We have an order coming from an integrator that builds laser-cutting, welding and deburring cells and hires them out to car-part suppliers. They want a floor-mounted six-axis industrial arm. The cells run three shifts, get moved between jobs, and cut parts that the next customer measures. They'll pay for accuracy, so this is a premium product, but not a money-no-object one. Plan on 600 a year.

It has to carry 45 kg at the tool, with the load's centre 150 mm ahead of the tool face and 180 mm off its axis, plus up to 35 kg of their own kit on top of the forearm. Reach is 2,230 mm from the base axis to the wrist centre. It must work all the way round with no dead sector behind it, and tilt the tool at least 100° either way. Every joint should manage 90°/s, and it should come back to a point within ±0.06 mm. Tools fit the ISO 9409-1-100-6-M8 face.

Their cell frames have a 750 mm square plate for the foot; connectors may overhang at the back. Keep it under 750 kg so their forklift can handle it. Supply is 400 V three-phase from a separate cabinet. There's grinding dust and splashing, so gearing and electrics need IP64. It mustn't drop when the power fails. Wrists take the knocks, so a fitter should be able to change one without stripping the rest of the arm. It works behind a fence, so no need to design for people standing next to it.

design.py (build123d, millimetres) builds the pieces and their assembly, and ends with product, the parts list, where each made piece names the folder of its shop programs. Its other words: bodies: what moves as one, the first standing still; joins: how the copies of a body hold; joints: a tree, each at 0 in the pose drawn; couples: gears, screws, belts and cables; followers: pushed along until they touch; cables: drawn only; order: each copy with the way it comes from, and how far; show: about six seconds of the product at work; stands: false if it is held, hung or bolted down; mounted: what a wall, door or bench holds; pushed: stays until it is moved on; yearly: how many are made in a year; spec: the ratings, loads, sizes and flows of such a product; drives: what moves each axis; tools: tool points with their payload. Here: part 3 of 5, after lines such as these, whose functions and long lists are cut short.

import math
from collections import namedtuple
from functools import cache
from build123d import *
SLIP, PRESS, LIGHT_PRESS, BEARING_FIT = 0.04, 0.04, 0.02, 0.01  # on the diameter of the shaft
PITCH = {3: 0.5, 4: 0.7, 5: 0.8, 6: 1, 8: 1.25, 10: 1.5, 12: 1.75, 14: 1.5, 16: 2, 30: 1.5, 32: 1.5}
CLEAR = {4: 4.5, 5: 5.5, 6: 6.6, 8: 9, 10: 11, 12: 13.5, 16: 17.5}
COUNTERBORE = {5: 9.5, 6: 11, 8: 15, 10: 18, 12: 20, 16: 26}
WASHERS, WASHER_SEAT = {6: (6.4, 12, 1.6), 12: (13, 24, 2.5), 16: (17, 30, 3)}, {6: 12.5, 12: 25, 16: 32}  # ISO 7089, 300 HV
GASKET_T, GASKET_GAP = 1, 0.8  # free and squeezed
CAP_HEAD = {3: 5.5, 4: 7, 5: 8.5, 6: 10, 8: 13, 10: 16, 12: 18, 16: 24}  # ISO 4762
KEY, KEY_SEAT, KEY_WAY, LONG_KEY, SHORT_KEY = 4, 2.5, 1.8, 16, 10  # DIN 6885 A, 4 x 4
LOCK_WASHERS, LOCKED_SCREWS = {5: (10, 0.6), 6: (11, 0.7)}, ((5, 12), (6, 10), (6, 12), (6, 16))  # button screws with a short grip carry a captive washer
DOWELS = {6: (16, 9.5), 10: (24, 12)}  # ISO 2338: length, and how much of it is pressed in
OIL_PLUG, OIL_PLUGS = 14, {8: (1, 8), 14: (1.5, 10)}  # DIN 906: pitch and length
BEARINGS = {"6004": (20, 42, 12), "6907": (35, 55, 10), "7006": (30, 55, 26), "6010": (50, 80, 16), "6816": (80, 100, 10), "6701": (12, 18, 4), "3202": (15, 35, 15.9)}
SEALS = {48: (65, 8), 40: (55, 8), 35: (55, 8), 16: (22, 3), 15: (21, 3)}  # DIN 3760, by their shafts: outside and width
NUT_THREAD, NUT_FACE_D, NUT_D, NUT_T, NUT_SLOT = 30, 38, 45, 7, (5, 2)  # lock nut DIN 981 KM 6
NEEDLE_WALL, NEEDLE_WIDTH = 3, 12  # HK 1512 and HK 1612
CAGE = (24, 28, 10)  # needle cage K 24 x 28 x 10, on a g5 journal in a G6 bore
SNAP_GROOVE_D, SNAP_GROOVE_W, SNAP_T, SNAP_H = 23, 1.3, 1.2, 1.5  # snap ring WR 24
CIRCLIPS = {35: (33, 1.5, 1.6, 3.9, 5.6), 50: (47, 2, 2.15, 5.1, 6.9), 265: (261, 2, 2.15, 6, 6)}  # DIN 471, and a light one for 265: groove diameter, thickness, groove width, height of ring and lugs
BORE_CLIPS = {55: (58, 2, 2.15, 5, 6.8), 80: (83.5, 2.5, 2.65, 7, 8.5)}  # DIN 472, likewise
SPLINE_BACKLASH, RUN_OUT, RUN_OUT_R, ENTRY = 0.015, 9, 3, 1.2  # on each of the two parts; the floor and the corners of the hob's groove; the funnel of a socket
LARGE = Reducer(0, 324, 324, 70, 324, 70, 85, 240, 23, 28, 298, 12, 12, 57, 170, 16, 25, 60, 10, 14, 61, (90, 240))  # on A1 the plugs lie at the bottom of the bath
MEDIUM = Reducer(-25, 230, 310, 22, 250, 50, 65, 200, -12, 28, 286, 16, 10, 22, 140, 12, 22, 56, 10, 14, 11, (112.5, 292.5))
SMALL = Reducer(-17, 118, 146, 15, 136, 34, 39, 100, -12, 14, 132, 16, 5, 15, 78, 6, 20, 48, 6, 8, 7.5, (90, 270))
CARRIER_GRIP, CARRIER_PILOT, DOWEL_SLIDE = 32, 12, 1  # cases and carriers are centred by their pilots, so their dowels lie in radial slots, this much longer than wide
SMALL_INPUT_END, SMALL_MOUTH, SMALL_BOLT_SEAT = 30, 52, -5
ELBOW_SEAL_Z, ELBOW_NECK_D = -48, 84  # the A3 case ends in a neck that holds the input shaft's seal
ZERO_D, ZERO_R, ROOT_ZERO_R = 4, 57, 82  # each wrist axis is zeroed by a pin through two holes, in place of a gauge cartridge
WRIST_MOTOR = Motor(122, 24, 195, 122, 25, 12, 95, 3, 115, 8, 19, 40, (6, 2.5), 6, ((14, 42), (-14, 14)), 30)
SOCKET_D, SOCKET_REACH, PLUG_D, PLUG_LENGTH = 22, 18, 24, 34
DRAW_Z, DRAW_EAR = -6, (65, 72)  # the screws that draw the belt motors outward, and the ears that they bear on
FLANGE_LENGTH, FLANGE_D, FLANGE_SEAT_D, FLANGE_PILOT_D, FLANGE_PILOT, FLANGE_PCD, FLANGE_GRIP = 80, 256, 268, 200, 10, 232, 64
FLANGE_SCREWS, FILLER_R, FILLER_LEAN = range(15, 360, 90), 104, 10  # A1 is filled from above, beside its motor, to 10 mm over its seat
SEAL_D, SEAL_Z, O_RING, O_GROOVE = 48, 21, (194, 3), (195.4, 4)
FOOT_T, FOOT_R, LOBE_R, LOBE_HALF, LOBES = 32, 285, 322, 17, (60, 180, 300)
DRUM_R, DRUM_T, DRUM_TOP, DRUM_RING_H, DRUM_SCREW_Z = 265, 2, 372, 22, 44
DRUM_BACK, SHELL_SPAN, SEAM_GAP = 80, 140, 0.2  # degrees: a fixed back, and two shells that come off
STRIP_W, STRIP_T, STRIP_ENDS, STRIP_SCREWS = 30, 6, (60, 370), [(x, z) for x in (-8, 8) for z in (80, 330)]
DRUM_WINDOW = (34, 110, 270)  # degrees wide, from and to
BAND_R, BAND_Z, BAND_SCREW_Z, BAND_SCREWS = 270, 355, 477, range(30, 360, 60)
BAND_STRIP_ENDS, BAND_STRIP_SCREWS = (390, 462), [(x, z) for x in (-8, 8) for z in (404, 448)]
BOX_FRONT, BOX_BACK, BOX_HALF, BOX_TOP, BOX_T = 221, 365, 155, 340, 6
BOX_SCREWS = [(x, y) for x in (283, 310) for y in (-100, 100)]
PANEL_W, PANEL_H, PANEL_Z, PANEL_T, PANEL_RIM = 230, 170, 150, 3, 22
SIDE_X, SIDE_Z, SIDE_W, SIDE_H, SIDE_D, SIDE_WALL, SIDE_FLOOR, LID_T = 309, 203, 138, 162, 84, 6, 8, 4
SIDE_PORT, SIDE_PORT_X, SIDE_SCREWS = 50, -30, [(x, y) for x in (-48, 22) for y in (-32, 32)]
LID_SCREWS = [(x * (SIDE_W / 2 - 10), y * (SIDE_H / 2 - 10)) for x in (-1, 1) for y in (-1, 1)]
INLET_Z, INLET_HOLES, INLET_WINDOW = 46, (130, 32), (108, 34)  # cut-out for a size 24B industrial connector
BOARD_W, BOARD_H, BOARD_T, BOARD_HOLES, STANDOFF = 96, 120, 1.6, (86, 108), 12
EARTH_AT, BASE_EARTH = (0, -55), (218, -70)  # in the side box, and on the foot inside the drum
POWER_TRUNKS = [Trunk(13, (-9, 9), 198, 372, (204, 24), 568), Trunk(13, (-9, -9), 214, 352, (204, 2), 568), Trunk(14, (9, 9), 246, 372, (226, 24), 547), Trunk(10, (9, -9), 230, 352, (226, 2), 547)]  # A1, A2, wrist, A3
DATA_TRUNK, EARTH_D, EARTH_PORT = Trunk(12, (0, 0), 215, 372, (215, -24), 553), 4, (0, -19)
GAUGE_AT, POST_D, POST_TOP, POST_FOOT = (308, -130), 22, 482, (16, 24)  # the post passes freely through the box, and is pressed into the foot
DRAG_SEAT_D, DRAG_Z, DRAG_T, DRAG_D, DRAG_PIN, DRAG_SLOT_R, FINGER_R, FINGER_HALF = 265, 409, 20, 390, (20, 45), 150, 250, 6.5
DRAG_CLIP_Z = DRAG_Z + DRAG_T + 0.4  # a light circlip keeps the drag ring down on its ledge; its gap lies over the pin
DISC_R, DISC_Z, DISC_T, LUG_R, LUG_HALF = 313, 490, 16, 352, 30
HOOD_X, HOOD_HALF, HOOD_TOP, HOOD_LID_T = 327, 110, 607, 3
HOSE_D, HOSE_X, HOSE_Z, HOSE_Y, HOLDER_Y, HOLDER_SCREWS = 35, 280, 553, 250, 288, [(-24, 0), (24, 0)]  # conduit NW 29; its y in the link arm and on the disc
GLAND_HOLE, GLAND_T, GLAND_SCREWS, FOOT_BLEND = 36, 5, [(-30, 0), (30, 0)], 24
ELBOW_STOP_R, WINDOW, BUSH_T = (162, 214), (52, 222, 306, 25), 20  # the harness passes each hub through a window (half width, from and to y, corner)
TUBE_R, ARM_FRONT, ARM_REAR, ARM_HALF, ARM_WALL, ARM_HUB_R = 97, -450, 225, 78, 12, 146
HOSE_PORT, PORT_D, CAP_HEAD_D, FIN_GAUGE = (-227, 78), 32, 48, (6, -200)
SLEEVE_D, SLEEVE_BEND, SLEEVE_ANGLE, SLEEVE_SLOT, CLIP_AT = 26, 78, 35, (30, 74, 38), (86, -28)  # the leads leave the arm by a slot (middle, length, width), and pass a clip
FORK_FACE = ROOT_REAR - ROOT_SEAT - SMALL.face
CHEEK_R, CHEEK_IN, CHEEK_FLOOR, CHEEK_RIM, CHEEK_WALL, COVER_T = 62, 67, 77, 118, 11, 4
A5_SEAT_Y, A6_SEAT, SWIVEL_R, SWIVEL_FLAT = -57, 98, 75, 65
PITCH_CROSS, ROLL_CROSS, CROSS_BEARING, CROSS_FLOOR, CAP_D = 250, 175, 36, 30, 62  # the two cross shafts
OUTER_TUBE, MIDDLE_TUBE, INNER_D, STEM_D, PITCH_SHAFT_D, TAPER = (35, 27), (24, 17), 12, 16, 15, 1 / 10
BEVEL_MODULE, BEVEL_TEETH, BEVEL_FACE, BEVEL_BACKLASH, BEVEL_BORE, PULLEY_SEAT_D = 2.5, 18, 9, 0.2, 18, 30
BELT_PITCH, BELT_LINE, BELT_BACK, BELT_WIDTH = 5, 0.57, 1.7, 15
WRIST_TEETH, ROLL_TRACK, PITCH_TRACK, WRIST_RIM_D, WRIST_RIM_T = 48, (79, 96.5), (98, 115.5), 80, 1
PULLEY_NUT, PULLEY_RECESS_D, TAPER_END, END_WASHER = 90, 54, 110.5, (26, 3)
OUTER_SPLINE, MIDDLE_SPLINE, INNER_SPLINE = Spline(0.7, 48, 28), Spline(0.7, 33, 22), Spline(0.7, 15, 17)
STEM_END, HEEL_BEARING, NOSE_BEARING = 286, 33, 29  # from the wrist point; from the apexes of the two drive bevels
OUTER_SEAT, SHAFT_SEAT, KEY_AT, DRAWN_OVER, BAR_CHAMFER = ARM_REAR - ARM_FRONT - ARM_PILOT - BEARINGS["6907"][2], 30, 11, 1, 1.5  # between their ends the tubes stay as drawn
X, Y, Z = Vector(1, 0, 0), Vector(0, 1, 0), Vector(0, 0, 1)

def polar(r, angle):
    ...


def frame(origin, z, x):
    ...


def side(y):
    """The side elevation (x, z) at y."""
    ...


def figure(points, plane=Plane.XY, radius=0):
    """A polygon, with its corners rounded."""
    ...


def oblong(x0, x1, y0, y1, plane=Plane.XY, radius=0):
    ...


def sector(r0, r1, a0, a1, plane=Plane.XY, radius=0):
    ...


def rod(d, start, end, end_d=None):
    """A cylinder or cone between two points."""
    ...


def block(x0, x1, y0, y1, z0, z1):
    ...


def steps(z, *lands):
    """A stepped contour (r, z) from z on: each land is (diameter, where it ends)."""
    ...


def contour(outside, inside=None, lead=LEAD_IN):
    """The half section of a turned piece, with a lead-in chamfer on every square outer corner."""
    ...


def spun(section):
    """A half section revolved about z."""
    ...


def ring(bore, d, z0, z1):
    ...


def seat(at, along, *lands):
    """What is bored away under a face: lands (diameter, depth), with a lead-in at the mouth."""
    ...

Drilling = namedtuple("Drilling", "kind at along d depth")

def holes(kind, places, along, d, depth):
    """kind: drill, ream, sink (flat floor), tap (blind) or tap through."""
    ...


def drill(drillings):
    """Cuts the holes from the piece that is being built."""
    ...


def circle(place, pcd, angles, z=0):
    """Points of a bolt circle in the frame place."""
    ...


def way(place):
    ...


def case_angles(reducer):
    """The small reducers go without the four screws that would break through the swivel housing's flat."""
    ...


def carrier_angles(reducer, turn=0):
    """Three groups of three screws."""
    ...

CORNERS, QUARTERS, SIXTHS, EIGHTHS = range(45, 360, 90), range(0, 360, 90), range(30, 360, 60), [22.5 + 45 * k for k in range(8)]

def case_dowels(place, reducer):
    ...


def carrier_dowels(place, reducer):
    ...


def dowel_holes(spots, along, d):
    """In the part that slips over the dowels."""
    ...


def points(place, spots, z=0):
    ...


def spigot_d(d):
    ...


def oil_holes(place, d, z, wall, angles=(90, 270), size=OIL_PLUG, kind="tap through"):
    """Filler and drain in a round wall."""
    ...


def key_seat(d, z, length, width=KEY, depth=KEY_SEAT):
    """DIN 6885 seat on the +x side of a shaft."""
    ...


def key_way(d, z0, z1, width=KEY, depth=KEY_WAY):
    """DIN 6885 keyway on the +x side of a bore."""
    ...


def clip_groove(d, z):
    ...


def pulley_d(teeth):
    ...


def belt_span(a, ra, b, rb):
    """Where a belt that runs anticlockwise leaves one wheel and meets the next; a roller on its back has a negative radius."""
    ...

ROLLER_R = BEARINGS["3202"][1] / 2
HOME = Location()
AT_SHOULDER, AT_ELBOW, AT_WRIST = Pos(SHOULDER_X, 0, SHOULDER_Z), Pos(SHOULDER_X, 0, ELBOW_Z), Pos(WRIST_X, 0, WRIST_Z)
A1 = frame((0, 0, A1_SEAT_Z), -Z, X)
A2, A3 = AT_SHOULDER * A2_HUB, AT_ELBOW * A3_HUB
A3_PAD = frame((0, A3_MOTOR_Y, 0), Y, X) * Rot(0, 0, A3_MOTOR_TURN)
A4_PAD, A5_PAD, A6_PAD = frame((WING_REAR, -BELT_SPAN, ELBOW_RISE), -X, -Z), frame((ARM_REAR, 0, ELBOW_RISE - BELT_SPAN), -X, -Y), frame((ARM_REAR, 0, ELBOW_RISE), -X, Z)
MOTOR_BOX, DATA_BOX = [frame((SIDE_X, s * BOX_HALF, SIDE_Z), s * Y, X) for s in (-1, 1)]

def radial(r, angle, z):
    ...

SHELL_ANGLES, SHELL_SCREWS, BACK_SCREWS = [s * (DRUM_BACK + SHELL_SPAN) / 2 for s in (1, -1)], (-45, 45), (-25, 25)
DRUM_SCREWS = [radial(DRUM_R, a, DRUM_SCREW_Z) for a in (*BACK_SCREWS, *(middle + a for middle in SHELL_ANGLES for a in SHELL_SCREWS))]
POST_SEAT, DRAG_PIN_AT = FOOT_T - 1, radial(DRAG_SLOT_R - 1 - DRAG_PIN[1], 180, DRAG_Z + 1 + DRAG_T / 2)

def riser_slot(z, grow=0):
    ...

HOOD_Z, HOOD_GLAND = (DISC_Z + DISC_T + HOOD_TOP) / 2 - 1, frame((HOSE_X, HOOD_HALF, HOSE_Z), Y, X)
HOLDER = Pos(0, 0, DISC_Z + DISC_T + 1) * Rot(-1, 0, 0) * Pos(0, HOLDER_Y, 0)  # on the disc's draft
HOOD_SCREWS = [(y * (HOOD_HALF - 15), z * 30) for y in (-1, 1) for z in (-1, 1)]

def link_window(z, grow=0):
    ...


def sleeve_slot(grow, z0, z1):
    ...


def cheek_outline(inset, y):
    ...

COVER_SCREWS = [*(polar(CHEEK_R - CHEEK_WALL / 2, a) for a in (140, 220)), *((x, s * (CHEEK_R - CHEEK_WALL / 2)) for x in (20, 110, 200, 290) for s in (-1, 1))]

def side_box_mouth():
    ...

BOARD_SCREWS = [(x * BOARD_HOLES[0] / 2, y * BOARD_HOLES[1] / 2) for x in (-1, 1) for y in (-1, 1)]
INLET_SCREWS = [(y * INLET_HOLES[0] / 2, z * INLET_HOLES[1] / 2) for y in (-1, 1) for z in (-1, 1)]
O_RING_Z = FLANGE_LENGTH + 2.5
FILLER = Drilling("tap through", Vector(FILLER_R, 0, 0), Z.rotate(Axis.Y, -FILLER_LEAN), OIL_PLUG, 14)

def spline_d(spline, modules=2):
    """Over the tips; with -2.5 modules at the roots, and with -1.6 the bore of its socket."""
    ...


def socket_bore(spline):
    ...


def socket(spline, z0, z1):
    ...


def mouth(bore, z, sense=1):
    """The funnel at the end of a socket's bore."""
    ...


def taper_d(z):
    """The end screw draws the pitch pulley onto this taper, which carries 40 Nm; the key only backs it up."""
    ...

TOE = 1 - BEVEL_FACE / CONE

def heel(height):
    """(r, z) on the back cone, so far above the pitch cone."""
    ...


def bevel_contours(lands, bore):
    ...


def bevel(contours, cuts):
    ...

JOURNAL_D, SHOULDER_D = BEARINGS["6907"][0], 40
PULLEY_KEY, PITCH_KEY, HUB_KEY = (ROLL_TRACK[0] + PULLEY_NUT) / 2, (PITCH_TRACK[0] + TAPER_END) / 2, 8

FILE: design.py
PITCH_KEY_D, CROSS_END, HEEL_END = taper_d(PITCH_KEY), PULLEY_NUT + NUT_T, FORK_FACE - PITCH_CROSS
CROSS_THREAD = PULLEY_NUT - PITCH[NUT_THREAD]  # the thread runs out under the pulley


def cross_bevel_contours():
    """A lock nut clamps the pulley, the seal's sleeve and both inner rings against the shoulder."""
    bore = BEARINGS["7006"][0]
    outside, inside = bevel_contours([(bore + 6, CROSS_BEARING), (bore + BEARING_FIT, ROLL_TRACK[0] - 0.5), (PULLEY_SEAT_D - SLIP / 2, CROSS_THREAD), (NUT_THREAD, CROSS_END)], BEVEL_BORE)
    return outside, [*inside[:-1], (BEVEL_BORE / 2, ROLL_TRACK[0]), *steps(ROLL_TRACK[0], (PITCH_SHAFT_D + 2 * NEEDLE_WALL, CROSS_END))]


def make_cross_bevel():
    return bevel(cross_bevel_contours(), [key_seat(PULLEY_SEAT_D, PULLEY_KEY, SHORT_KEY)])


def pitch_drive_bevel_contours():
    """The roll stem's needle bearing and seal lie in its toe, and the middle shaft plugs into its heel."""
    bore, end = STEM_D + 2 * NEEDLE_WALL, HEEL_END + 4
    outside, inside = bevel_contours([(SHOULDER_D, HEEL_BEARING), (JOURNAL_D + BEARING_FIT, end)], bore)
    return outside, [*inside[:-1], *mouth(bore, end)]


def make_pitch_drive_bevel():
    end = HEEL_END + 4
    return bevel(pitch_drive_bevel_contours(), [clip_groove(JOURNAL_D, HEEL_END), socket(MIDDLE_SPLINE, end - MIDDLE_SPLINE.length, end + 1)])


def roll_drive_bevel_contours():
    bore, _, width = BEARINGS["6004"]
    return bevel_contours([(bore + 6, NOSE_BEARING), (bore + BEARING_FIT, NOSE_BEARING + width)], INNER_D)


def make_roll_drive_bevel():
    return bevel(roll_drive_bevel_contours(), [key_way(INNER_D, 10, 70)])


TOE_FLOOR = heel(-1.2 * BEVEL_MODULE)[1] * TOE
STEM_KEY, STEM_SOCKET = ROLL_CROSS - TOE_FLOOR - KEY_AT, STEM_END - INNER_SPLINE.length


def roll_stem_contours():
    """From the wrist point. It is pressed into the roll drive bevel, and leaves the oil through the pitch drive bevel."""
    start, bore = ROLL_CROSS - NOSE_BEARING - BEARINGS["6004"][2] + 1, socket_bore(INNER_SPLINE)
    return (steps(start, (INNER_D + LIGHT_PRESS, ROLL_CROSS - TOE_FLOOR), (STEM_D - BEARING_FIT, STEM_END)),
            [*steps(start, (0, STEM_SOCKET - 6)), (bore / 2, STEM_SOCKET - 6), *mouth(bore, STEM_END)])


def make_roll_stem():
    with BuildPart() as part:
        add(spun(contour(*roll_stem_contours())))
        add([key_seat(INNER_D, STEM_KEY, LONG_KEY), socket(INNER_SPLINE, STEM_SOCKET, STEM_END + 1)], mode=Mode.SUBTRACT)
    return part.part


def flange_bevel_contours():
    return bevel_contours([(SHOULDER_D, A6_SEAT + SMALL.rear), (JOURNAL_D - SLIP / 2, A6_SEAT + SMALL_INPUT_END + 4)], BEVEL_BORE)


def make_flange_bevel():
    return bevel(flange_bevel_contours(), [clip_groove(JOURNAL_D, A6_SEAT + SMALL_INPUT_END), key_seat(JOURNAL_D, A6_SEAT + HUB_KEY, LONG_KEY)])


PITCH_CLIP = A5_SEAT_Y - SMALL_INPUT_END - CIRCLIPS[JOURNAL_D][2]


def pitch_shaft_contours():
    collar, end = A5_SEAT_Y - SMALL.rear, TAPER_END - 0.5
    return [*steps(PITCH_CLIP - 2, (JOURNAL_D - SLIP / 2, collar), (SHOULDER_D, collar + 4), (PITCH_SHAFT_D - BEARING_FIT, PITCH_TRACK[0] - 1)), (taper_d(end) / 2, end)], None


PITCH_SHAFT_HOLES = holes("tap", [(0, 0, TAPER_END - 0.5)], -Z, 6, 14)


def make_pitch_shaft():
    with BuildPart() as part:
        add(spun(contour(*pitch_shaft_contours())))
        add([clip_groove(JOURNAL_D, PITCH_CLIP), key_seat(JOURNAL_D, A5_SEAT_Y - HUB_KEY, LONG_KEY), key_seat(PITCH_KEY_D, PITCH_KEY, SHORT_KEY)], mode=Mode.SUBTRACT)
        drill(PITCH_SHAFT_HOLES)
    return part.part


# ---- Sheet metal
def plate(outline, thickness, places, d):
    with BuildPart() as part:
        with BuildSketch():
            add(outline)
            with Locations(*places):
                Circle(d / 2, mode=Mode.SUBTRACT)
        extrude(amount=thickness)
    return part.part


def make_belt_washer():
    with BuildPart() as part:
        with BuildSketch():
            Circle(END_WASHER[0] / 2)
            Circle(CLEAR[6] / 2, mode=Mode.SUBTRACT)
        extrude(amount=END_WASHER[1])
    return part.part


def make_belt_cover():
    return plate(side(0).to_local_coords(cheek_outline(0, 0)), COVER_T, COVER_SCREWS, CLEAR[4])


def make_belt_gasket():
    return plate(side(0).to_local_coords(cheek_outline(0, 0) - cheek_outline(CHEEK_WALL, 0)), GASKET_T, COVER_SCREWS, CLEAR[4])


def make_lid_gasket():
    return plate(oblong(-SIDE_W / 2, SIDE_W / 2, -SIDE_H / 2, SIDE_H / 2, radius=7) - side_box_mouth(), GASKET_T, LID_SCREWS, CLEAR[5])


def make_side_box_lid():
    return plate(oblong(-SIDE_W / 2, SIDE_W / 2, -SIDE_H / 2, SIDE_H / 2, radius=7), LID_T, LID_SCREWS, CLEAR[5])


SPLITTER_SCREWS = [(-45, 0), (15, 0)]


def make_hood_lid():
    return plate(oblong(2 - HOOD_HALF, HOOD_HALF - 2, -46, 46, radius=5), HOOD_LID_T, HOOD_SCREWS + SPLITTER_SCREWS, CLEAR[5])


PANEL_SCREWS = [(x * (PANEL_W - PANEL_RIM) / 2, y * (PANEL_H - PANEL_RIM) / 2) for x in (-1, 1) for y in (-1, 1)]


def make_interface_plate():
    return plate(oblong(-PANEL_W / 2, PANEL_W / 2, -PANEL_H / 2, PANEL_H / 2, radius=5), PANEL_T, PANEL_SCREWS, CLEAR[6])


def make_resolver_board():
    return plate(oblong(-BOARD_W / 2, BOARD_W / 2, -BOARD_H / 2, BOARD_H / 2), BOARD_T, BOARD_SCREWS, 3.2)


Shell = namedtuple("Shell", "r half low high screws window")  # centred on +x; screws: (angle, z)


def seam_holes(r, span, screws):
    return [(math.copysign(span / 2, x) - math.degrees(x / r), z) for x, z in screws]


def drum_part(span, foot_screws, window=None):
    return Shell(DRUM_R + 0.2, (span - SEAM_GAP) / 2, FOOT_T, DRUM_TOP, seam_holes(DRUM_R, span, STRIP_SCREWS) + [(a, DRUM_SCREW_Z) for a in foot_screws], window)


SHELL, BACK = drum_part(SHELL_SPAN, SHELL_SCREWS), drum_part(DRUM_BACK, BACK_SCREWS, DRUM_WINDOW)
BAND = Shell(BAND_R, 90 - SEAM_GAP / 2, BAND_Z, DISC_Z - 1, seam_holes(BAND_R, 180, BAND_STRIP_SCREWS) + [(a - 90, BAND_SCREW_Z) for a in BAND_SCREWS if a < 180], None)


def rolled(shell):
    with BuildPart() as part:
        extrude(sector(shell.r, shell.r + DRUM_T, -shell.half, shell.half, Plane.XY.offset(shell.low)), shell.high - shell.low)
        if shell.window:
            span, low, high = shell.window
            extrude(sector(shell.r - 5, shell.r + 5, -span / 2, span / 2, Plane.XY.offset(low)), high - low, mode=Mode.SUBTRACT)
        drill([Drilling("drill", p.position, way(p), CLEAR[6], 5) for p in (radial(shell.r, *screw) for screw in shell.screws)])
    return part.part


def make_drum_shell():
    return rolled(SHELL)


def make_drum_back():
    return rolled(BACK)


def make_drum_band():
    return rolled(BAND)


def strip_holes(screws):
    return holes("tap through", [(x, z, STRIP_T) for x, z in screws], -Z, 6, STRIP_T + 1)


def make_seam_strip(ends=STRIP_ENDS, screws=STRIP_SCREWS):
    with BuildPart() as part:
        extrude(oblong(-STRIP_W / 2, STRIP_W / 2, *ends, radius=3), STRIP_T)
        drill(strip_holes(screws))
    return part.part


def make_band_strip():
    return make_seam_strip(BAND_STRIP_ENDS, BAND_STRIP_SCREWS)


BOX_BEND = BOX_BACK - 2 * BOX_T  # the inside radius is one thickness
BOX_HUG_R, BOX_GAP = DRUM_R + DRUM_T + 2, 0.5
BOX_HOLES = [*holes("tap through", [(x, y, FOOT_T) for x, y in BOX_SCREWS], Z, 6, BOX_T + 1), *holes("tap through", [(BOX_BACK, y, PANEL_Z + z) for y, z in PANEL_SCREWS], -X, 6, BOX_T + 1),
             *(h for s in (-1, 1) for h in holes("tap through", [(SIDE_X + x, s * BOX_HALF, SIDE_Z + z) for x, z in SIDE_SCREWS], -s * Y, 6, BOX_T + 1))]


def make_connection_box():
    t, low, high, half = BOX_T, FOOT_T, BOX_TOP, BOX_HALF
    with BuildPart() as part:
        for plane, (a, b), length in ((Plane.XY.offset(low + 2 * t), (-half, half), high - low - 4 * t), (side(half - 2 * t), (low, high), 2 * half - 4 * t)):
            with BuildSketch(plane) as bend:
                Polygon((BOX_BEND - t, a), (BOX_BACK, a), (BOX_BACK, b), (BOX_BEND - t, b), (BOX_BEND - t, b - t), (BOX_BACK - t, b - t), (BOX_BACK - t, a + t), (BOX_BEND - t, a + t), align=None)
                fillet(bend.vertices().group_by(Axis.X)[-1], 2 * t)
                fillet([v for v in bend.vertices() if abs(v.X - BOX_BACK + t) < 0.01], t)
            extrude(amount=length)
        add([block(BOX_FRONT + 3, BOX_BEND - t, y, y + t, low, high) for y in (-half, half - t)])
        add([block(BOX_FRONT + 3, BOX_BEND - t, t + BOX_GAP - half, half - t - BOX_GAP, z, z + t) for z in (low, high - t)])
        add(rod(2 * BOX_HUG_R, (0, 0, 0), (0, 0, DISC_Z)), mode=Mode.SUBTRACT)
        w, h = PANEL_W / 2 - PANEL_RIM, PANEL_H / 2 - PANEL_RIM
        extrude(oblong(-w, w, PANEL_Z - h, PANEL_Z + h, Plane.YZ.offset(BOX_BACK - 10), 8), 20, mode=Mode.SUBTRACT)
        add([rod(SIDE_PORT, (SIDE_X + SIDE_PORT_X, -200, SIDE_Z), (SIDE_X + SIDE_PORT_X, 200, SIDE_Z)), rod(POST_D + 2, (*GAUGE_AT, low - 1), (*GAUGE_AT, high + 1))], mode=Mode.SUBTRACT)
        drill(BOX_HOLES)
    return part.part


# ---- Bought: cycloidal reducers, drawn without their lobes and ring pins
def reducer_bearings(r):
    """Width and depth of the two main bearings, and where they start."""
    width = 13 if r is LARGE else round((r.front - r.inside) / 5)
    return width, width - 1, (r.inside + 1, r.front - width - 2)


def case_oil(r, place=HOME):
    return oil_holes(place, r.flange, r.oil, (r.flange - r.carrier) / 2, r.oil_angles, r.plug)


def dowel_slots(spots, along, d):
    with BuildPart() as slots:
        for hole in dowel_holes(spots, along, d):
            with BuildSketch(Plane(hole.at, x_dir=(hole.at.X, hole.at.Y, 0), z_dir=hole.along)):
                SlotCenterToCenter(DOWEL_SLIDE, hole.d)
            extrude(amount=hole.depth)
    return slots.part


def reducer_case(r):
    width, depth, starts = reducer_bearings(r)
    wall, start = r.carrier + 1, ELBOW_SEAL_Z if r is MEDIUM else r.rear
    outside = [*[(spigot_d(r.spigot), 0)] * (r.rear < 0), (r.flange, r.flange_t), *[(r.nose, r.front)] * (r.front > r.flange_t)]
    inside = [(wall, starts[0]), (r.carrier + depth, starts[0] + width), (r.carrier + 5, starts[1]), (r.carrier + depth, starts[1] + width), (wall, r.front)]
    if r is MEDIUM:
        outside.insert(0, (ELBOW_NECK_D, r.rear))
    if r is not SMALL:
        inside = [(FLANGE_PILOT_D, FLANGE_PILOT) if r is LARGE else (SEALS[SEAL_D][0], start + SEALS[SEAL_D][1] + 1), (r.input + 1, r.inside - 1), *inside]
    with BuildPart() as part:
        add(spun(contour(steps(start, *outside), steps(start, *inside))))
        heads = circle(HOME, r.case_pcd, case_angles(r), r.case_grip)
        add([rod(COUNTERBORE[r.case_screw], p, p + Z * 40) for p in heads], mode=Mode.SUBTRACT)
        drill(holes("drill", heads, -Z, CLEAR[r.case_screw], r.case_grip) + case_oil(r))
        add(dowel_slots(case_dowels(HOME, r), Z, r.dowel), mode=Mode.SUBTRACT)
        if r is LARGE:  # the motor flange's screws, and the oil's way down from the filler
            drill(holes("drill", circle(HOME, FLANGE_PCD, FLANGE_SCREWS), Z, 10, 19) + holes("drill", circle(HOME, 160, SIXTHS, FLANGE_PILOT), Z, 14, r.inside - FLANGE_PILOT))
        if r is SMALL:
            drill(holes("ream", [(0, ZERO_R, r.front)], -Z, ZERO_D, 6))
    return part.part


def reducer_posts(r, grow=0):
    return [sector(r.out_pcd / 2 - r.carrier * 0.07 - grow, r.out_pcd / 2 + r.carrier * 0.07 + grow, a - 31 - grow, a + 31 + grow, radius=2) for a in (30, 150, 270)]


def reducer_carrier(r):
    width, depth, starts = reducer_bearings(r)
    race, mouth = r.carrier - depth - 0.1, SMALL_MOUTH if r is SMALL else 0
    end = SMALL_INPUT_END if r is SMALL else r.front - 4
    with BuildPart() as part:
        add(spun(contour(steps(r.inside, (spigot_d(r.carrier), starts[0] - 0.05), (race, starts[0] + width)), steps(r.inside, (r.input + 0.1, starts[0] + width)), 0)))
        add(spun(contour(steps(starts[1], (race, starts[1] + width + 0.05), (spigot_d(r.carrier), r.face)), steps(starts[1], (r.input + 0.1, end + 0.1), (mouth, r.face)))))
        extrude([Pos(0, 0, r.inside) * post for post in reducer_posts(r)], starts[1] + 1 - r.inside)
        drill(holes("drill", circle(HOME, r.out_pcd, carrier_angles(r), r.face), -Z, r.out_screw, carrier_thread(r)))
        add(dowel_slots(carrier_dowels(HOME, r), -Z, r.dowel), mode=Mode.SUBTRACT)
        if r is SMALL:
            bolts = circle(HOME, r.out_pcd, carrier_angles(r, 60), r.inside)
            drill(holes("sink", bolts, Z, COUNTERBORE[6], SMALL_BOLT_SEAT - r.inside) + holes("drill", bolts, Z, CLEAR[6], r.face - r.inside))
    return part.part


def carrier_thread(r):
    return 13 if r is SMALL else 25


def reducer_bearing(r):
    width, depth, _ = reducer_bearings(r)
    return ring(r.carrier - depth, r.carrier + depth, 0, width)


def shaft_seal(shaft, bore, width):
    """A rubber-cased lip seal, as sold: its lip is under the shaft's size, and its case over the bore's."""
    lip, r = shaft / 2 - 0.25, bore / 2 + 0.15
    return spun([(lip + 0.6, 0), (r - 0.4, 0), (r, 0.6), (r, width), (lip + 0.8, width), (lip, 0.4 * width), (lip, 0.2 * width)])


def reducer_seal(r):
    """Closes the case round the crank."""
    return Pos(0, 0, r.rear) * shaft_seal(r.input, r.carrier + 1, r.inside - r.rear - 0.5)


def reducer_discs(r):
    """Thickness of the two cycloid discs, and where they start."""
    width, _, starts = reducer_bearings(r)
    thickness = (starts[1] - starts[0] - width - 1.5) / 2
    return thickness, (starts[0] + width + 0.5, starts[0] + width + 1 + thickness)


def reducer_disc(r):
    with BuildPart() as part:
        with BuildSketch():
            Circle(r.carrier / 2 + 2)
            Circle(r.input / 2 + 4.1, mode=Mode.SUBTRACT)
            add(reducer_posts(r, 1), mode=Mode.SUBTRACT)
        extrude(amount=reducer_discs(r)[0])
    return part.part


def reducer_crank(r, spline=None):
    """The hollow eccentric shaft, with a splined socket or a keyway."""
    width, _, starts = reducer_bearings(r)
    start, end = (r.rear, SMALL_INPUT_END) if r is SMALL else (r.inside - 11, r.front - 4)
    inside = steps(start, (JOURNAL_D, end))
    if spline:
        last = start + spline.length + 4
        inside = [*mouth(socket_bore(spline), start, -1), *steps(start + ENTRY, (socket_bore(spline), last), (spline_d(spline, 3), end))[1:]]
    with BuildPart() as part:
        add(spun(contour(steps(start, (r.input, starts[0] + width + 0.1), (r.input + (5 if r is SMALL else 8), starts[1] - 0.1), (r.input, end)), inside)))
        add(socket(spline, start - 1, end) if spline else key_way(JOURNAL_D, start - 1, end + 1), mode=Mode.SUBTRACT)
    return part.part


# ---- Bought: servo motors
def octagon(square, corner, z):
    h = square / 2
    return figure([p for a in QUARTERS for p in ((Rot(0, 0, a) * Pos(h, y)).position for y in (corner - h, h - corner))], Plane.XY.offset(z), 4)


def motor_inside(m):
    """Bore of the frame, journal, and the z of: front shield, stator's end, brake, rear shield and resolver."""
    return m.pcd - COUNTERBORE[m.screw] - 12, m.shaft + 4, [-round(m.length * f) for f in (0.08, 0.56, 0.6, 0.74, 0.82, 0.94)]


def motor_sockets(m):
    """The mouths of the power and the resolver socket; both face the flange."""
    return [Pos(m.square / 2 + m.socket_rise, y, z - m.length + SOCKET_REACH) for y, z in m.sockets]


def draw_holes(m):
    """Tapped in the sides of a wrist motor's flange."""
    return [Drilling("drill", Vector(0, s * m.square / 2, DRAW_Z), Y * -s, 6, 13) for s in (1, -1) if m is WRIST_MOTOR]


def motor_housing(m):
    bore, journal, (front, _, _, shield, behind, end) = motor_inside(m)
    with BuildPart() as part:
        extrude(octagon(m.square, m.corner / 3, 0), -m.flange_t)
        extrude(octagon(m.square, m.corner, -m.flange_t), m.flange_t + m.cap_length - m.length)
        extrude(octagon(m.cap, m.cap * 0.28 if m.cap < m.square else m.corner + 3, m.cap_length - m.length), 3 - m.cap_length)
        add([rod(spigot_d(m.spigot), (0, 0, 0), (0, 0, m.spigot_t)), rod(m.square / 5, (0, 0, 3 - m.length), (0, 0, -m.length))])
        with BuildSketch(Plane.XY.offset(-m.flange_t)):
            with PolarLocations(m.pcd / 2 + 10, 4, 45):
                SlotCenterToCenter(20, COUNTERBORE[m.screw])
        extrude(amount=-m.length, mode=Mode.SUBTRACT)
        drill(holes("drill", circle(HOME, m.pcd, CORNERS), -Z, CLEAR[m.screw] + 1, m.flange_t))
        drill(draw_holes(m))
        for end_ in motor_sockets(m):
            knee = end_.position - Z * SOCKET_REACH
            add([rod(SOCKET_D - 2, (m.square / 2 - 4, knee.Y, knee.Z), knee), rod(SOCKET_D, knee - Z * SOCKET_D / 2, end_.position)])
        room = steps(end - 4, (bore * 0.6, behind), (journal + 1, behind + 2), (2 * journal, shield), (bore, front), (2 * journal, -2), (journal + 1, m.spigot_t + 1))
        add(spun([(0, end - 4), *room, (0, m.spigot_t + 1)]), mode=Mode.SUBTRACT)
    return part.part


def motor_rotor(m):
    bore, journal, (front, stator, _, shield, behind, end) = motor_inside(m)
    with BuildPart() as part:
        add(spun(contour(steps(end, (bore * 0.3, behind - 2), (journal, shield + 0.1), (journal + 4, stator), (bore * 0.58, front - 8), (journal + 4, front - 0.1), (journal, m.spigot_t + 1), (m.shaft - SLIP / 2, m.shaft_length)))))
        with BuildSketch(Plane((m.shaft / 2 - 4, 0, m.shaft_length / 2 + 1), x_dir=Z, z_dir=X)):
            SlotOverall(m.shaft_length - 18, m.key[0] - SLIP)  # DIN 6885 key
        extrude(amount=4 + m.key[1])
        drill(holes("drill", [(0, 0, m.shaft_length)], -Z, m.end_screw, 20))
    return part.part


def motor_stator(m):
    bore, _, (front, stator, *_) = motor_inside(m)
    return ring(bore * 0.58 + 1.5, bore, stator, front - 8)


def motor_brake(m):
    bore, journal, (_, _, brake, shield, *_) = motor_inside(m)
    return ring(journal + 5, bore * 0.8, shield, brake)


def motor_resolver(m):
    bore, _, (*_, behind, end) = motor_inside(m)
    return ring(bore * 0.3 + 1, bore * 0.6, end, behind - 2)


def motor_bearing(m):
    _, journal, (front, *_) = motor_inside(m)
    return ring(journal + 0.05, 2 * journal, 0, -front - 4)


def motor_plug():
    """M23 plug with its knurled nut."""
    return spun(contour(steps(0, (PLUG_D, 14), (PLUG_D - 3, PLUG_LENGTH - 6), (PLUG_D - 7, PLUG_LENGTH))))


# ---- Bought: standard parts
@cache
def cap_screw(d, length):
    with BuildPart() as part:
        add(spun([(0, -length), (d / 2 - 0.6, -length), (d / 2, 0.6 - length), (d / 2, 0), (CAP_HEAD[d] / 2, 0), (CAP_HEAD[d] / 2, 0.9 * d), (0.44 * CAP_HEAD[d], d), (0, d)]))
        with BuildSketch(Plane.XY.offset(d)):
            RegularPolygon({3: 2.5, 4: 3, 5: 4, 6: 5, 8: 6, 10: 8, 12: 10, 16: 14}[d] / 2, 6, major_radius=False)
        extrude(amount=-0.55 * d, mode=Mode.SUBTRACT)
    return part.part


@cache
def button_screw(d, length):
    head, height, key = {4: (7.6, 2.2, 2.5), 5: (9.5, 2.75, 3), 6: (10.5, 3.3, 4)}[d]  # ISO 7380
    with BuildPart() as part:
        add(spun([(0, -length), (d / 2 - 0.6, -length), (d / 2, 0.6 - length), (d / 2, 0), (head / 2, 0), (head / 2, 0.15 * height), (0.45 * head, 0.4 * height), (0.34 * head, 0.78 * height), (0.22 * head, height), (0, height)]))
        with BuildSketch(Plane.XY.offset(height)):
            RegularPolygon(key / 2, 6, major_radius=False)
        extrude(amount=-0.6 * height, mode=Mode.SUBTRACT)
    return part.part


def locked_screw(d, length):
    """A button screw whose thread is rolled behind a serrated washer, drawn pressed flat."""
    outside, thickness = LOCK_WASHERS[d]
    with BuildPart() as part:
        with Locations((0, 0, thickness)):
            add(button_screw(d, length))
        add(rod(outside, (0, 0, 0), (0, 0, thickness)))
    return part.part

def set_screw(d, length):
    with BuildPart() as part:
        add(spun([(0, -length), (0.35 * d, -length), (d / 2, 0.15 * d - length), (d / 2, 0), (0, 0)]))
        with BuildSketch():
            RegularPolygon(d / 4, 6, major_radius=False)
        extrude(amount=-0.4 * length, mode=Mode.SUBTRACT)
    return part.part


def bearing_ring(size, outer):
    """The row of balls is drawn as a bead on the inner ring."""
    bore, d, width = BEARINGS[size]
    race, ball = bore + 0.32 * (d - bore), 0.14 * (d - bore)
    with BuildPart() as part:
        add(spun(contour(*(steps(0, (ring_d, width)) for ring_d in ((d, race + 0.6) if outer else (race, bore))))))
        with Locations(*((0, 0, width * z) for z in ((0.25, 0.75) if size in ("7006", "3202") else (0.5,)))):
            Torus((bore + d) / 4, ball + 0.05 * outer, mode=Mode.SUBTRACT if outer else Mode.ADD)
    return part.part


def seal_sleeve(bore, d, length):
    return spun(contour(steps(0, (d, length)), steps(0, (bore, length))))


def lock_nut():
    """Its bevelled face bears on the work."""
    with BuildPart() as part:
        add(spun([(NUT_THREAD / 2, 0), (NUT_FACE_D / 2, 0), (NUT_D / 2, 2), (NUT_D / 2, NUT_T), (NUT_THREAD / 2, NUT_T)]))
        with PolarLocations(NUT_D / 2, 4):
            Box(2 * NUT_SLOT[1], NUT_SLOT[0], 3 * NUT_T, mode=Mode.SUBTRACT)
    return part.part


def needle_bearing(d):
    return spun(contour(steps(0, (d + 2 * NEEDLE_WALL + PRESS, NEEDLE_WIDTH)), steps(0, (d + 0.03, NEEDLE_WIDTH))))


def needle_cage():
    """The needles are drawn as the ring that they sweep."""
    bore, d, width = CAGE
    with BuildPart() as part:
        add(spun(contour(steps(0, (d, width)), steps(0, (bore, width)))))
    return part.part


def snap_ring():
    """Seated in its groove."""
    with BuildPart() as part:
        extrude(sector(SNAP_GROOVE_D / 2, SNAP_GROOVE_D / 2 + SNAP_H, 8, 352), SNAP_T)
    return part.part


def circlip(groove, thickness, _, height, lugs, sense=1):
    """Seated in its groove, on a shaft or (sense -1) in a bore."""
    r = groove / 2
    with BuildPart() as part:
        with BuildSketch():
            add([sector(*sorted((r, r + sense * h)), *span) for h, span in ((height, (10, 350)), (lugs, (10, 26)), (lugs, (334, 350)))])
            with Locations(*(polar(r + sense * lugs * 0.55, a) for a in (18, -18))):
                Circle(1.25, mode=Mode.SUBTRACT)
        extrude(amount=thickness, dir=Z)
    return part.part


def parallel_key(length, width=KEY, height=KEY, depth=KEY_SEAT):
    with BuildPart() as part:
        with BuildSketch(Plane((-depth, 0, 0), x_dir=Z, z_dir=X)):
            SlotOverall(length - 0.02, width - 0.02)
        extrude(amount=height)
    return part.part


def belt(span, teeth, roller=None):
    """The back of a toothed belt, between two pulleys on x; a roller at this height presses into its upper run."""
    with BuildPart() as part:
        with BuildSketch():
            for back, mode in ((BELT_BACK, Mode.ADD), (0, Mode.SUBTRACT)):
                wheels = [(Vector(x, 0), pulley_d(teeth) / 2 + back) for x in (0, span)] + ([(Vector(span / 2, roller), back - BELT_BACK - ROLLER_R)] if roller else [])
                runs = [belt_span(*a, *b) for a, b in zip(wheels, wheels[1:] + wheels[:1])]
                with BuildLine():
                    for (start, end), (after, _) in zip(runs, runs[1:] + runs[:1]):
                        Line(start, end)
                        TangentArc(end, after, tangent=end - start)
                make_face(mode=mode)
        extrude(amount=BELT_WIDTH / 2, both=True)
    return part.part


def gauge_cartridge():
    return spun(contour(steps(-14, (12, 0), (19, 8), (16, 24))))


def buffer(size):
    return spun(contour(steps(-size.stud_length, (size.stud, 0), (size.d, size.height)), lead=1.5))


def dowel_pin(d, length):
    return spun(contour(steps(0, (d, length)), lead=d / 10))


def end_cap(bore, width):
    """A steel cup with a rubber skin, 0.3 over its bore as sold."""
    return spun(contour(steps(0, (bore + 0.3, width)), steps(0, (0, width / 4), (bore - 2.5, width))))


def hose_gland():
    """A flanged fitting that grips the conduit's ribs."""
    with BuildPart() as part:
        with BuildSketch():
            SlotOverall(2 * GLAND_SCREWS[1][0] + 16, HOSE_D + 13)
        extrude(amount=GLAND_T)
        add(spun(contour(steps(0, (HOSE_D + 10, 30)), lead=1.5)))
        drill(holes("drill", [(0, 0, 30)], -Z, HOSE_D, 31) + holes("drill", points(HOME, GLAND_SCREWS, GLAND_T), -Z, CLEAR[5], GLAND_T + 1))
    return part.part


def hose_holder():
    height = HOSE_Z - HOLDER.position.Z
    with BuildPart() as part:
        extrude(oblong(-32, 32, -13, 13, radius=5), 7)
        add([block(-12, 12, -11, 11, 0, height), rod(HOSE_D + 14, (-12, 0, height), (12, 0, height))])
        add(rod(HOSE_D + 2, (-13, 0, height), (13, 0, height)), mode=Mode.SUBTRACT)
        drill(holes("drill", points(HOME, HOLDER_SCREWS, 7), -Z, CLEAR[6], 8))
    return part.part


def hose_bush():
    """A split rubber block that grips the conduit in a window of the link arm."""
    with BuildPart() as part:
        extrude(link_window(0, 1), BUSH_T, dir=Z)
        add(seat((0, HOSE_Y, 0), Z, (HOSE_D, BUSH_T + 1)), mode=Mode.SUBTRACT)
    return part.part


SLEEVE_OUT = SLEEVE_D / 2 + 1.5  # from the arm's side


def sleeve_grommet():
    with BuildPart() as part:
        add([sleeve_slot(0.8, -ARM_WALL, 0), sleeve_slot(3, 0, 1.5)])
        add(Solid.make_torus(SLEEVE_BEND, SLEEVE_D / 2, Plane((SLEEVE_BEND, 0, SLEEVE_OUT - SLEEVE_BEND), z_dir=Y)), mode=Mode.SUBTRACT)
    return part.part


def sleeve_clip():
    """A cushioned P-clip, with its screw on the z axis."""
    with BuildPart() as part:
        add([block(-7, 7, -8, -CLIP_AT[1], 0, 2), rod(SLEEVE_D + 2.8, (-7, -CLIP_AT[1], SLEEVE_OUT), (7, -CLIP_AT[1], SLEEVE_OUT))])
        add(rod(SLEEVE_D, (-8, -CLIP_AT[1], SLEEVE_OUT), (8, -CLIP_AT[1], SLEEVE_OUT)), mode=Mode.SUBTRACT)
        drill(holes("drill", [(0, 0, 2)], -Z, CLEAR[6], 3))
    return part.part


def inspection_cap():
    with BuildPart() as part:
        add(spun(contour(steps(-10, (PORT_D, 0), (CAP_HEAD_D, 3)), lead=1)))
        with BuildSketch(Plane.XY.offset(3)):
            RegularPolygon(5, 6, major_radius=False)
        extrude(amount=-6, mode=Mode.SUBTRACT)
    return part.part


def earth_lug():
    with BuildPart() as part:
        add([rod(10, (0, 0, 0), (0, 0, 1)), block(0, 10, -2.5, 2.5, 0, 1), block(8, 18, -2.5, 2.5, 0, 5)])
        drill(holes("drill", [(0, 0, 1)], -Z, 5.3, 2))
    return part.part


def riser_clamp():
    """A split rubber block that grips the trunk cables in the column's slot."""
    with BuildPart() as part:
        extrude(riser_slot(DISC_Z - 8, 4), 8)
        extrude(riser_slot(DISC_Z, 0.3), 14)
        add([rod(t.d, (*t.rise, DISC_Z - 9), (*t.rise, DISC_Z + 15)) for t in (*POWER_TRUNKS, DATA_TRUNK)], mode=Mode.SUBTRACT)
    return part.part


GROMMET_BORES = {"Power": [*((t.d, t.port) for t in POWER_TRUNKS), (EARTH_D, EARTH_PORT)], "Data": [(DATA_TRUNK.d, DATA_TRUNK.port)]}


def port_grommet(which):
    """Seals the side box and grips the trunk cables."""
    with BuildPart() as part:
        add(spun(contour(steps(-BOX_T, (SIDE_PORT + 3, SIDE_FLOOR), (SIDE_PORT + 8, SIDE_FLOOR + 2)))))
        add([rod(d, (*at, -BOX_T), (*at, SIDE_FLOOR + 2)) for d, at in GROMMET_BORES[which]], mode=Mode.SUBTRACT)
    return part.part


def harness_splitter():
    with BuildPart() as part:
        extrude([oblong(-78, -14, -27, 27, radius=4), oblong(-10, 58, -27, 27, radius=4)], -57)  # the chambers for signals and for power
        extrude(oblong(-20, 0, -23, 23), -50)
        drill(holes("drill", [(x, y, 0) for x, y in SPLITTER_SCREWS], -Z, 5, 15))
    return part.part


def inlet(data):
    """Bulkhead housing, size 24B, with the motor insert and its locking lever, or with the data socket."""
    w, h = INLET_HOLES[0] / 2 + 5, INLET_HOLES[1] / 2 + 6
    with BuildPart() as part:
        extrude(oblong(-w, w, -h, h, radius=4), 4)
        extrude(oblong(-INLET_WINDOW[0] / 2 + 2, INLET_WINDOW[0] / 2 - 2, -INLET_WINDOW[1] / 2 + 2, INLET_WINDOW[1] / 2 - 2, radius=3), -10)
        if data:
            add(rod(34, (0, 0, 4), (0, 0, 30)))
            add(rod(26, (0, 0, 16), (0, 0, 31)), mode=Mode.SUBTRACT)
        else:
            extrude(oblong(-58, 58, -h + 1, h - 1, Plane.XY.offset(4), 5), 24)
            extrude(oblong(-53, 53, -h + 6, h - 6, Plane.XY.offset(18), 3), 10, mode=Mode.SUBTRACT)
            with BuildSketch(Plane.XY.offset(18)):
                with GridLocations(16, 0, 6, 1):  # a module for each motor: three phases and the brake pair
                    with Locations((-3, -9), (-3, 0), (-3, 9)):
                        Circle(2)
                    with Locations((4, -5), (4, 5)):
                        Circle(0.8)
                with Locations((49.5, 0)):  # earth
                    Circle(2)
            extrude(amount=8)
            add([block(-20, 100, s * h - 2, s * h + 2, 18, 28) for s in (-1, 1)] + [block(88, 108, -h - 2, h + 2, 16, 32)])
        drill(holes("drill", [(x, y, 0) for x, y in INLET_SCREWS], Z, CLEAR[4], 4))
    return part.part


def standoff():
    with BuildPart() as part:
        with BuildSketch():
            RegularPolygon(2.75, 6, major_radius=False)
        extrude(amount=STANDOFF)
        add(rod(3, (0, 0, -6), (0, 0, 0)))
        drill(holes("drill", [(0, 0, STANDOFF)], -Z, 3, 8))
    return part.part


# ---- The robot, put together in order
PLACES, BODIES, JOINS, ORDER = {}, {"base": []}, [], []


def fit(piece, body, *places):
    """Adds copies of a piece to a moving body, and gives their names."""
    known = PLACES.setdefault(piece, [])
    names = [f"{piece}-{len(known) + k + 1}" for k in range(len(places))]
    known += places
    BODIES.setdefault(body, []).extend(names)
    return names


def put(names, source=None, travel=60):
    return {"put": names, **({"from": [round(v, 6) for v in source], "travel": travel} if source else {})}


def group(name, *stages):
    """What is built aside."""
    ORDER.append({"group": name, "steps": list(stages)})
    return ["@" + name]


def press(a, b):
    JOINS.append([a[0], b[0], "press"])


def screws(piece, body, points, head, travel=None):
    """Screws whose heads point along head."""
    return put(fit(piece, body, *(Plane(p, z_dir=head).location for p in points)), head, travel or int(piece.split("x")[-1]) + 30)


def bearing(size, place, fixed, turning, housing=None, shaft=None):
    outer, inner = fit(f"Bearing {size} outer", fixed, place), fit(f"Bearing {size} inner", turning, place)
    for part, mate in ((outer, housing), (inner, shaft)):
        if mate:
            press(part, mate)
    return outer + inner


def key(piece, body, place, d, z):
    return put(fit(piece, body, place * Pos(d / 2, 0, z)), Plane(place).x_dir, 8)


def clip(d, body, place, z, source, travel=45):
    return put(fit(f"Circlip {d}", body, place * Pos(0, 0, z + (CIRCLIPS[d][2] - CIRCLIPS[d][1]) / 2)), source, travel)


def bore_clip(d, body, place, z, source, travel=60):
    return put(fit(f"Bore circlip {d}", body, place * Pos(0, 0, z + (BORE_CLIPS[d][2] - BORE_CLIPS[d][1]) / 2)), source, travel)


def gasket(piece, body, place, z):
    return put(fit(piece, body, place * Pos(0, 0, z + (GASKET_GAP - GASKET_T) / 2)), way(place))


UNITS, CASES, MOTORS = {}, {}, {}


def reducer(axis, kind, r, place, fixed, output, rotor):
    """The A4 reducer has a splined crank, and gets its rear seal once its carrier is screwed on."""
    case, crank, carrier = fit(f"{kind} reducer case", fixed, place), fit(f"{kind} reducer {'splined ' * (axis == 'A4')}crank", rotor, place), fit(f"{kind} reducer carrier", output, place)
    seal = fit(f"{kind} reducer seal", fixed, place) if axis in ("A5", "A6") else []
    UNITS[axis] = crank + {"A1": case, "A3": case, "A5": seal}.get(axis, carrier)
    CASES[axis] = case
    return [*case, *crank, *carrier, *seal, *fit(f"{kind} reducer bearing", fixed, *(place * Pos(0, 0, z) for z in reducer_bearings(r)[2])),
            *fit(f"{kind} reducer disc", output, *(place * Pos(0, 0, z) for z in reducer_discs(r)[1]))]


def motor(axis, kind, m, place, body, rotor):
    front, _, _, shield, *_ = motor_inside(m)[2]
    MOTORS[axis] = fit(f"{kind} motor stator", body, place) + fit(f"{kind} motor rotor", rotor, place)
    return [*MOTORS[axis], *(n for part in ("housing", "brake", "resolver") for n in fit(f"{kind} motor {part}", body, place)),
            *fit(f"{kind} motor bearing", body, place * Pos(0, 0, front), place * Pos(0, 0, shield + front + 4)), *fit(f"{kind} motor plug", body, *(place * end for end in motor_sockets(m)))]


def motor_screws(piece, m, place, body):
    return screws(piece, body, circle(place, m.pcd, CORNERS, -m.flange_t), -way(place), m.length + 60)


def case_screws(piece, r, place, body, travel=None):
    return screws(piece, body, circle(place, r.case_pcd, case_angles(r), r.case_grip), way(place), travel)


def carrier_screws(piece, r, place, body, grip, travel):
    return screws(piece, body, circle(place, r.out_pcd, carrier_angles(r), r.face + grip), way(place), travel)


def washered_screws(piece, r, place, body, grip, travel):
    """Washers spread the preload over an aluminium hub; grip is the hub's thickness under them."""
    washers = fit(f"Washer M{r.out_screw}", body, *(place * Pos(*polar(r.out_pcd / 2, a), r.face + grip) for a in carrier_angles(r)))
    return [put(washers, way(place), travel - 30), carrier_screws(piece, r, place, body, grip + WASHERS[r.out_screw][2], travel)]


def dowels(d, body, mate, spots, out, length=None):
    """Pressed into mate at spots on its face, which looks along out."""
    length, depth = (length, length - DOWELS[d][0] + DOWELS[d][1]) if length else DOWELS[d]
    pins = fit(f"Dowel {d}x{length}", body, *(Plane(p - out * depth, z_dir=out).location for p in spots))
    JOINS.extend([pin, mate[0], "press"] for pin in pins)
    return pins


def case_dowel(r, place, body, casting):
    return put(dowels(r.dowel, body, casting, case_dowels(place, r), way(place)), way(place), 40)


def carrier_dowel(r, place, body, casting):
    return put(dowels(r.dowel, body, casting, carrier_dowels(place, r), -way(place)), -way(place), 40)


def main_drive(axis, kind, m, place, body, shaft, screw, length):
    """A main motor with its input shaft. A bonded seal keeps the oil from creeping down the screw."""
    rotor = f"{axis} rotor"
    return group(f"{axis} motor", put(motor(axis, kind, m, place, body, rotor)), put(fit(shaft, rotor, place), way(place), 70), put(fit("Bonded seal", rotor, place * Pos(0, 0, length)), way(place), 10),
                 screws(screw, rotor, [(place * Pos(0, 0, length + 1)).position], way(place)))


def oil_plugs(body, drillings):
    return [put(fit("Oil plug" if hole.d == OIL_PLUG else "Small oil plug", body, Plane(hole.at + hole.along, z_dir=-hole.along).location), -hole.along, 20) for hole in drillings]


def buffers(piece, body, places):
    return [put(fit(piece, body, place), way(place), 30) for place in places]


def main_gear(axis, place, output):
    """A large reducer with its motor flange."""
    at = place * Pos(0, 0, -FLANGE_LENGTH)
    flange, seal = fit("Motor flange", "column", at), fit("Shaft seal", "column", at * Pos(0, 0, SEAL_Z))
    press(seal, flange)
    filler = FILLER._replace(at=(at * Pos(FILLER.at + FILLER.along / 2)).position, along=Plane(at).from_local_coords(FILLER.along) - at.position)
    sealed = group(f"{axis} flange", put(flange), *oil_plugs("column", [filler]), put(seal, -way(at)), put(fit("O-ring", "column", at * Pos(0, 0, O_RING_Z + O_GROOVE[1] / 2)), way(at), 20))
    return group(f"{axis} gear", put(reducer(axis, "Large", LARGE, place, "column", output, f"{axis} rotor")), *oil_plugs("column", case_oil(LARGE, place)), put(sealed, -way(at)),
                 screws("Screw M10x80", "column", circle(at, FLANGE_PCD, FLANGE_SCREWS, FLANGE_LENGTH - FLANGE_GRIP), -way(at)))


def gauge(body, at, along):
    return put(fit("Gauge cartridge", body, Plane(at, z_dir=along).location), along, 30)


def gland(body, place):
    return [put(fit("Hose gland", body, place), way(place), 30), screws("Button screw M5x16", body, points(place, GLAND_SCREWS, GLAND_T), way(place), 50)]


def pushed(piece, body, place, mate, source, travel=100):
    part = fit(piece, body, place)
    press(part, mate)
    return put(part, source, travel)


def earth(body, place, travel):
    """A ring terminal on a seat that is masked from the paint."""
    return [put(fit("Earth lug", body, place), way(place), travel), screws("Button screw M5x8", body, points(place, [(0, 0)], 1), way(place), travel)]


def seam(shell, angle):
    """Where a strip lies behind a seam: z runs outward."""
    inner = math.sqrt(shell.r ** 2 - (STRIP_W / 2) ** 2) - STRIP_T
    return frame((*polar(inner, angle), 0), (*polar(1, angle), 0), (*polar(1, angle + 90), 0))


def seam_screws(body, shell, angle, spots, sense):
    """Those on one side of a seam."""
    place = seam(shell, angle)
    return screws("Button screw M6x10", body, points(place, [(x, z) for x, z in spots if x * sense > 0], shell.r + DRUM_T - place.position.length), way(place))


def cover(name, piece, body, shell, angle, strip, spots, senses):
    """A rolled cover with the strips at one, both or none of its ends, which goes on from the side."""
    stages = [put(fit(piece, body, Rot(0, 0, angle)))]
    for sense in senses:
        edge = angle + sense * round(shell.half)
        stages += [put(fit(strip, body, seam(shell, edge)), -way(seam(shell, edge)), 20), seam_screws(body, shell, edge, spots, -sense)]
    return put(group(name, *stages) if senses else stages[0]["put"], Vector(polar(1, angle)), 300)


MAIN_PADS = {axis: place * Pos(0, 0, -FLANGE_LENGTH) for axis, place in (("A1", A1), ("A2", A2))}
PADS_ON_ARM = {axis: AT_ELBOW * pad for axis, pad in (("A3", A3_PAD), ("A4", A4_PAD), ("A5", A5_PAD), ("A6", A6_PAD))}
SHAFTS = PADS_ON_ARM["A6"]
HOOD = frame((HOOD_X, 0, HOOD_Z), X, Y)
BOARD = DATA_BOX * Pos(0, 0, SIDE_FLOOR + STANDOFF)
INLET, BASE_LUG = frame((SIDE_W / 2 + 1, 0, INLET_Z), X, Y), frame((*BASE_EARTH, FOOT_T), Z, Y)


def build_base():
    frame_, box = fit("Base frame", "base", HOME), fit("Connection box", "base", HOME)
    stages = [put(box)]
    for place, inlet_piece, grommet in ((MOTOR_BOX, "Motor inlet", "Power grommet"), (DATA_BOX, "Data inlet", "Data grommet")):
        out, shell = way(place), fit("Side box", "base", place)
        stages += [put(shell, out), screws("Screw M6x16", "base", points(place, SIDE_SCREWS, SIDE_FLOOR), out, 110), pushed(grommet, "base", place * Pos(SIDE_PORT_X, 0, 0), shell, out),
                   put(fit(inlet_piece, "base", place * INLET), X), screws("Button screw M4x12", "base", points(place * INLET, INLET_SCREWS, 4), X, 45)]
        if place is DATA_BOX:
            stages += [put(fit("Standoff", "base", *(place * Pos(x, y, SIDE_FLOOR) for x, y in BOARD_SCREWS)), out, 100), put(fit("Resolver board", "base", BOARD), out),
                       screws("Screw M3x8", "base", points(place, BOARD_SCREWS, SIDE_FLOOR + STANDOFF + BOARD_T), out, 70)]
        else:
            stages += earth("base", place * Pos(*EARTH_AT, SIDE_FLOOR), 100)
        stages += [gasket("Lid gasket", "base", place, SIDE_D), put(fit("Side box lid", "base", place * Pos(0, 0, SIDE_D + GASKET_GAP)), out),
                   screws("Button screw M5x16", "base", points(place, LID_SCREWS, SIDE_D + GASKET_GAP + LID_T), out)]
    panel = frame((BOX_BACK, 0, PANEL_Z), X, Y)
    boxes = group("boxes", *stages, put(fit("Interface plate", "base", panel), X), screws("Button screw M6x10", "base", points(panel, PANEL_SCREWS, PANEL_T), X))
    drum = [cover(name, piece, "base", shell, angle, "Seam strip", STRIP_SCREWS, senses) for name, piece, shell, angle, senses in (
        ("drum back", "Drum back", BACK, 0, (1, -1)), ("drum shell", "Drum shell", SHELL, SHELL_ANGLES[0], (1,)), (None, "Drum shell", SHELL, SHELL_ANGLES[1], ()))]
    return [put(frame_), carrier_dowel(LARGE, A1, "base", frame_), pushed("Dowel 20x45", "base", DRAG_PIN_AT, frame_, -X), put(fit("Drag ring", "drag ring", Pos(0, 0, DRAG_Z)), Z),
            clip(DRAG_SEAT_D, "base", Rot(Z=180), DRAG_CLIP_Z, Z), *earth("base", BASE_LUG, 60), *drum, *(screws("Button screw M6x12", "base", points(p, [(0, 0)], DRUM_T + 0.2), way(p)) for p in DRUM_SCREWS),
            *(seam_screws("base", SHELL, angle, STRIP_SCREWS, sense) for angle, sense in ((DRUM_BACK / 2, 1), (180, 1), (-DRUM_BACK / 2, -1))),
            put(boxes, X, 150), screws("Screw M6x30", "base", [(x, y, 10) for x, y in BOX_SCREWS], -Z), pushed("Gauge post", "base", Pos(*GAUGE_AT, 0), frame_, Z, POST_TOP)]
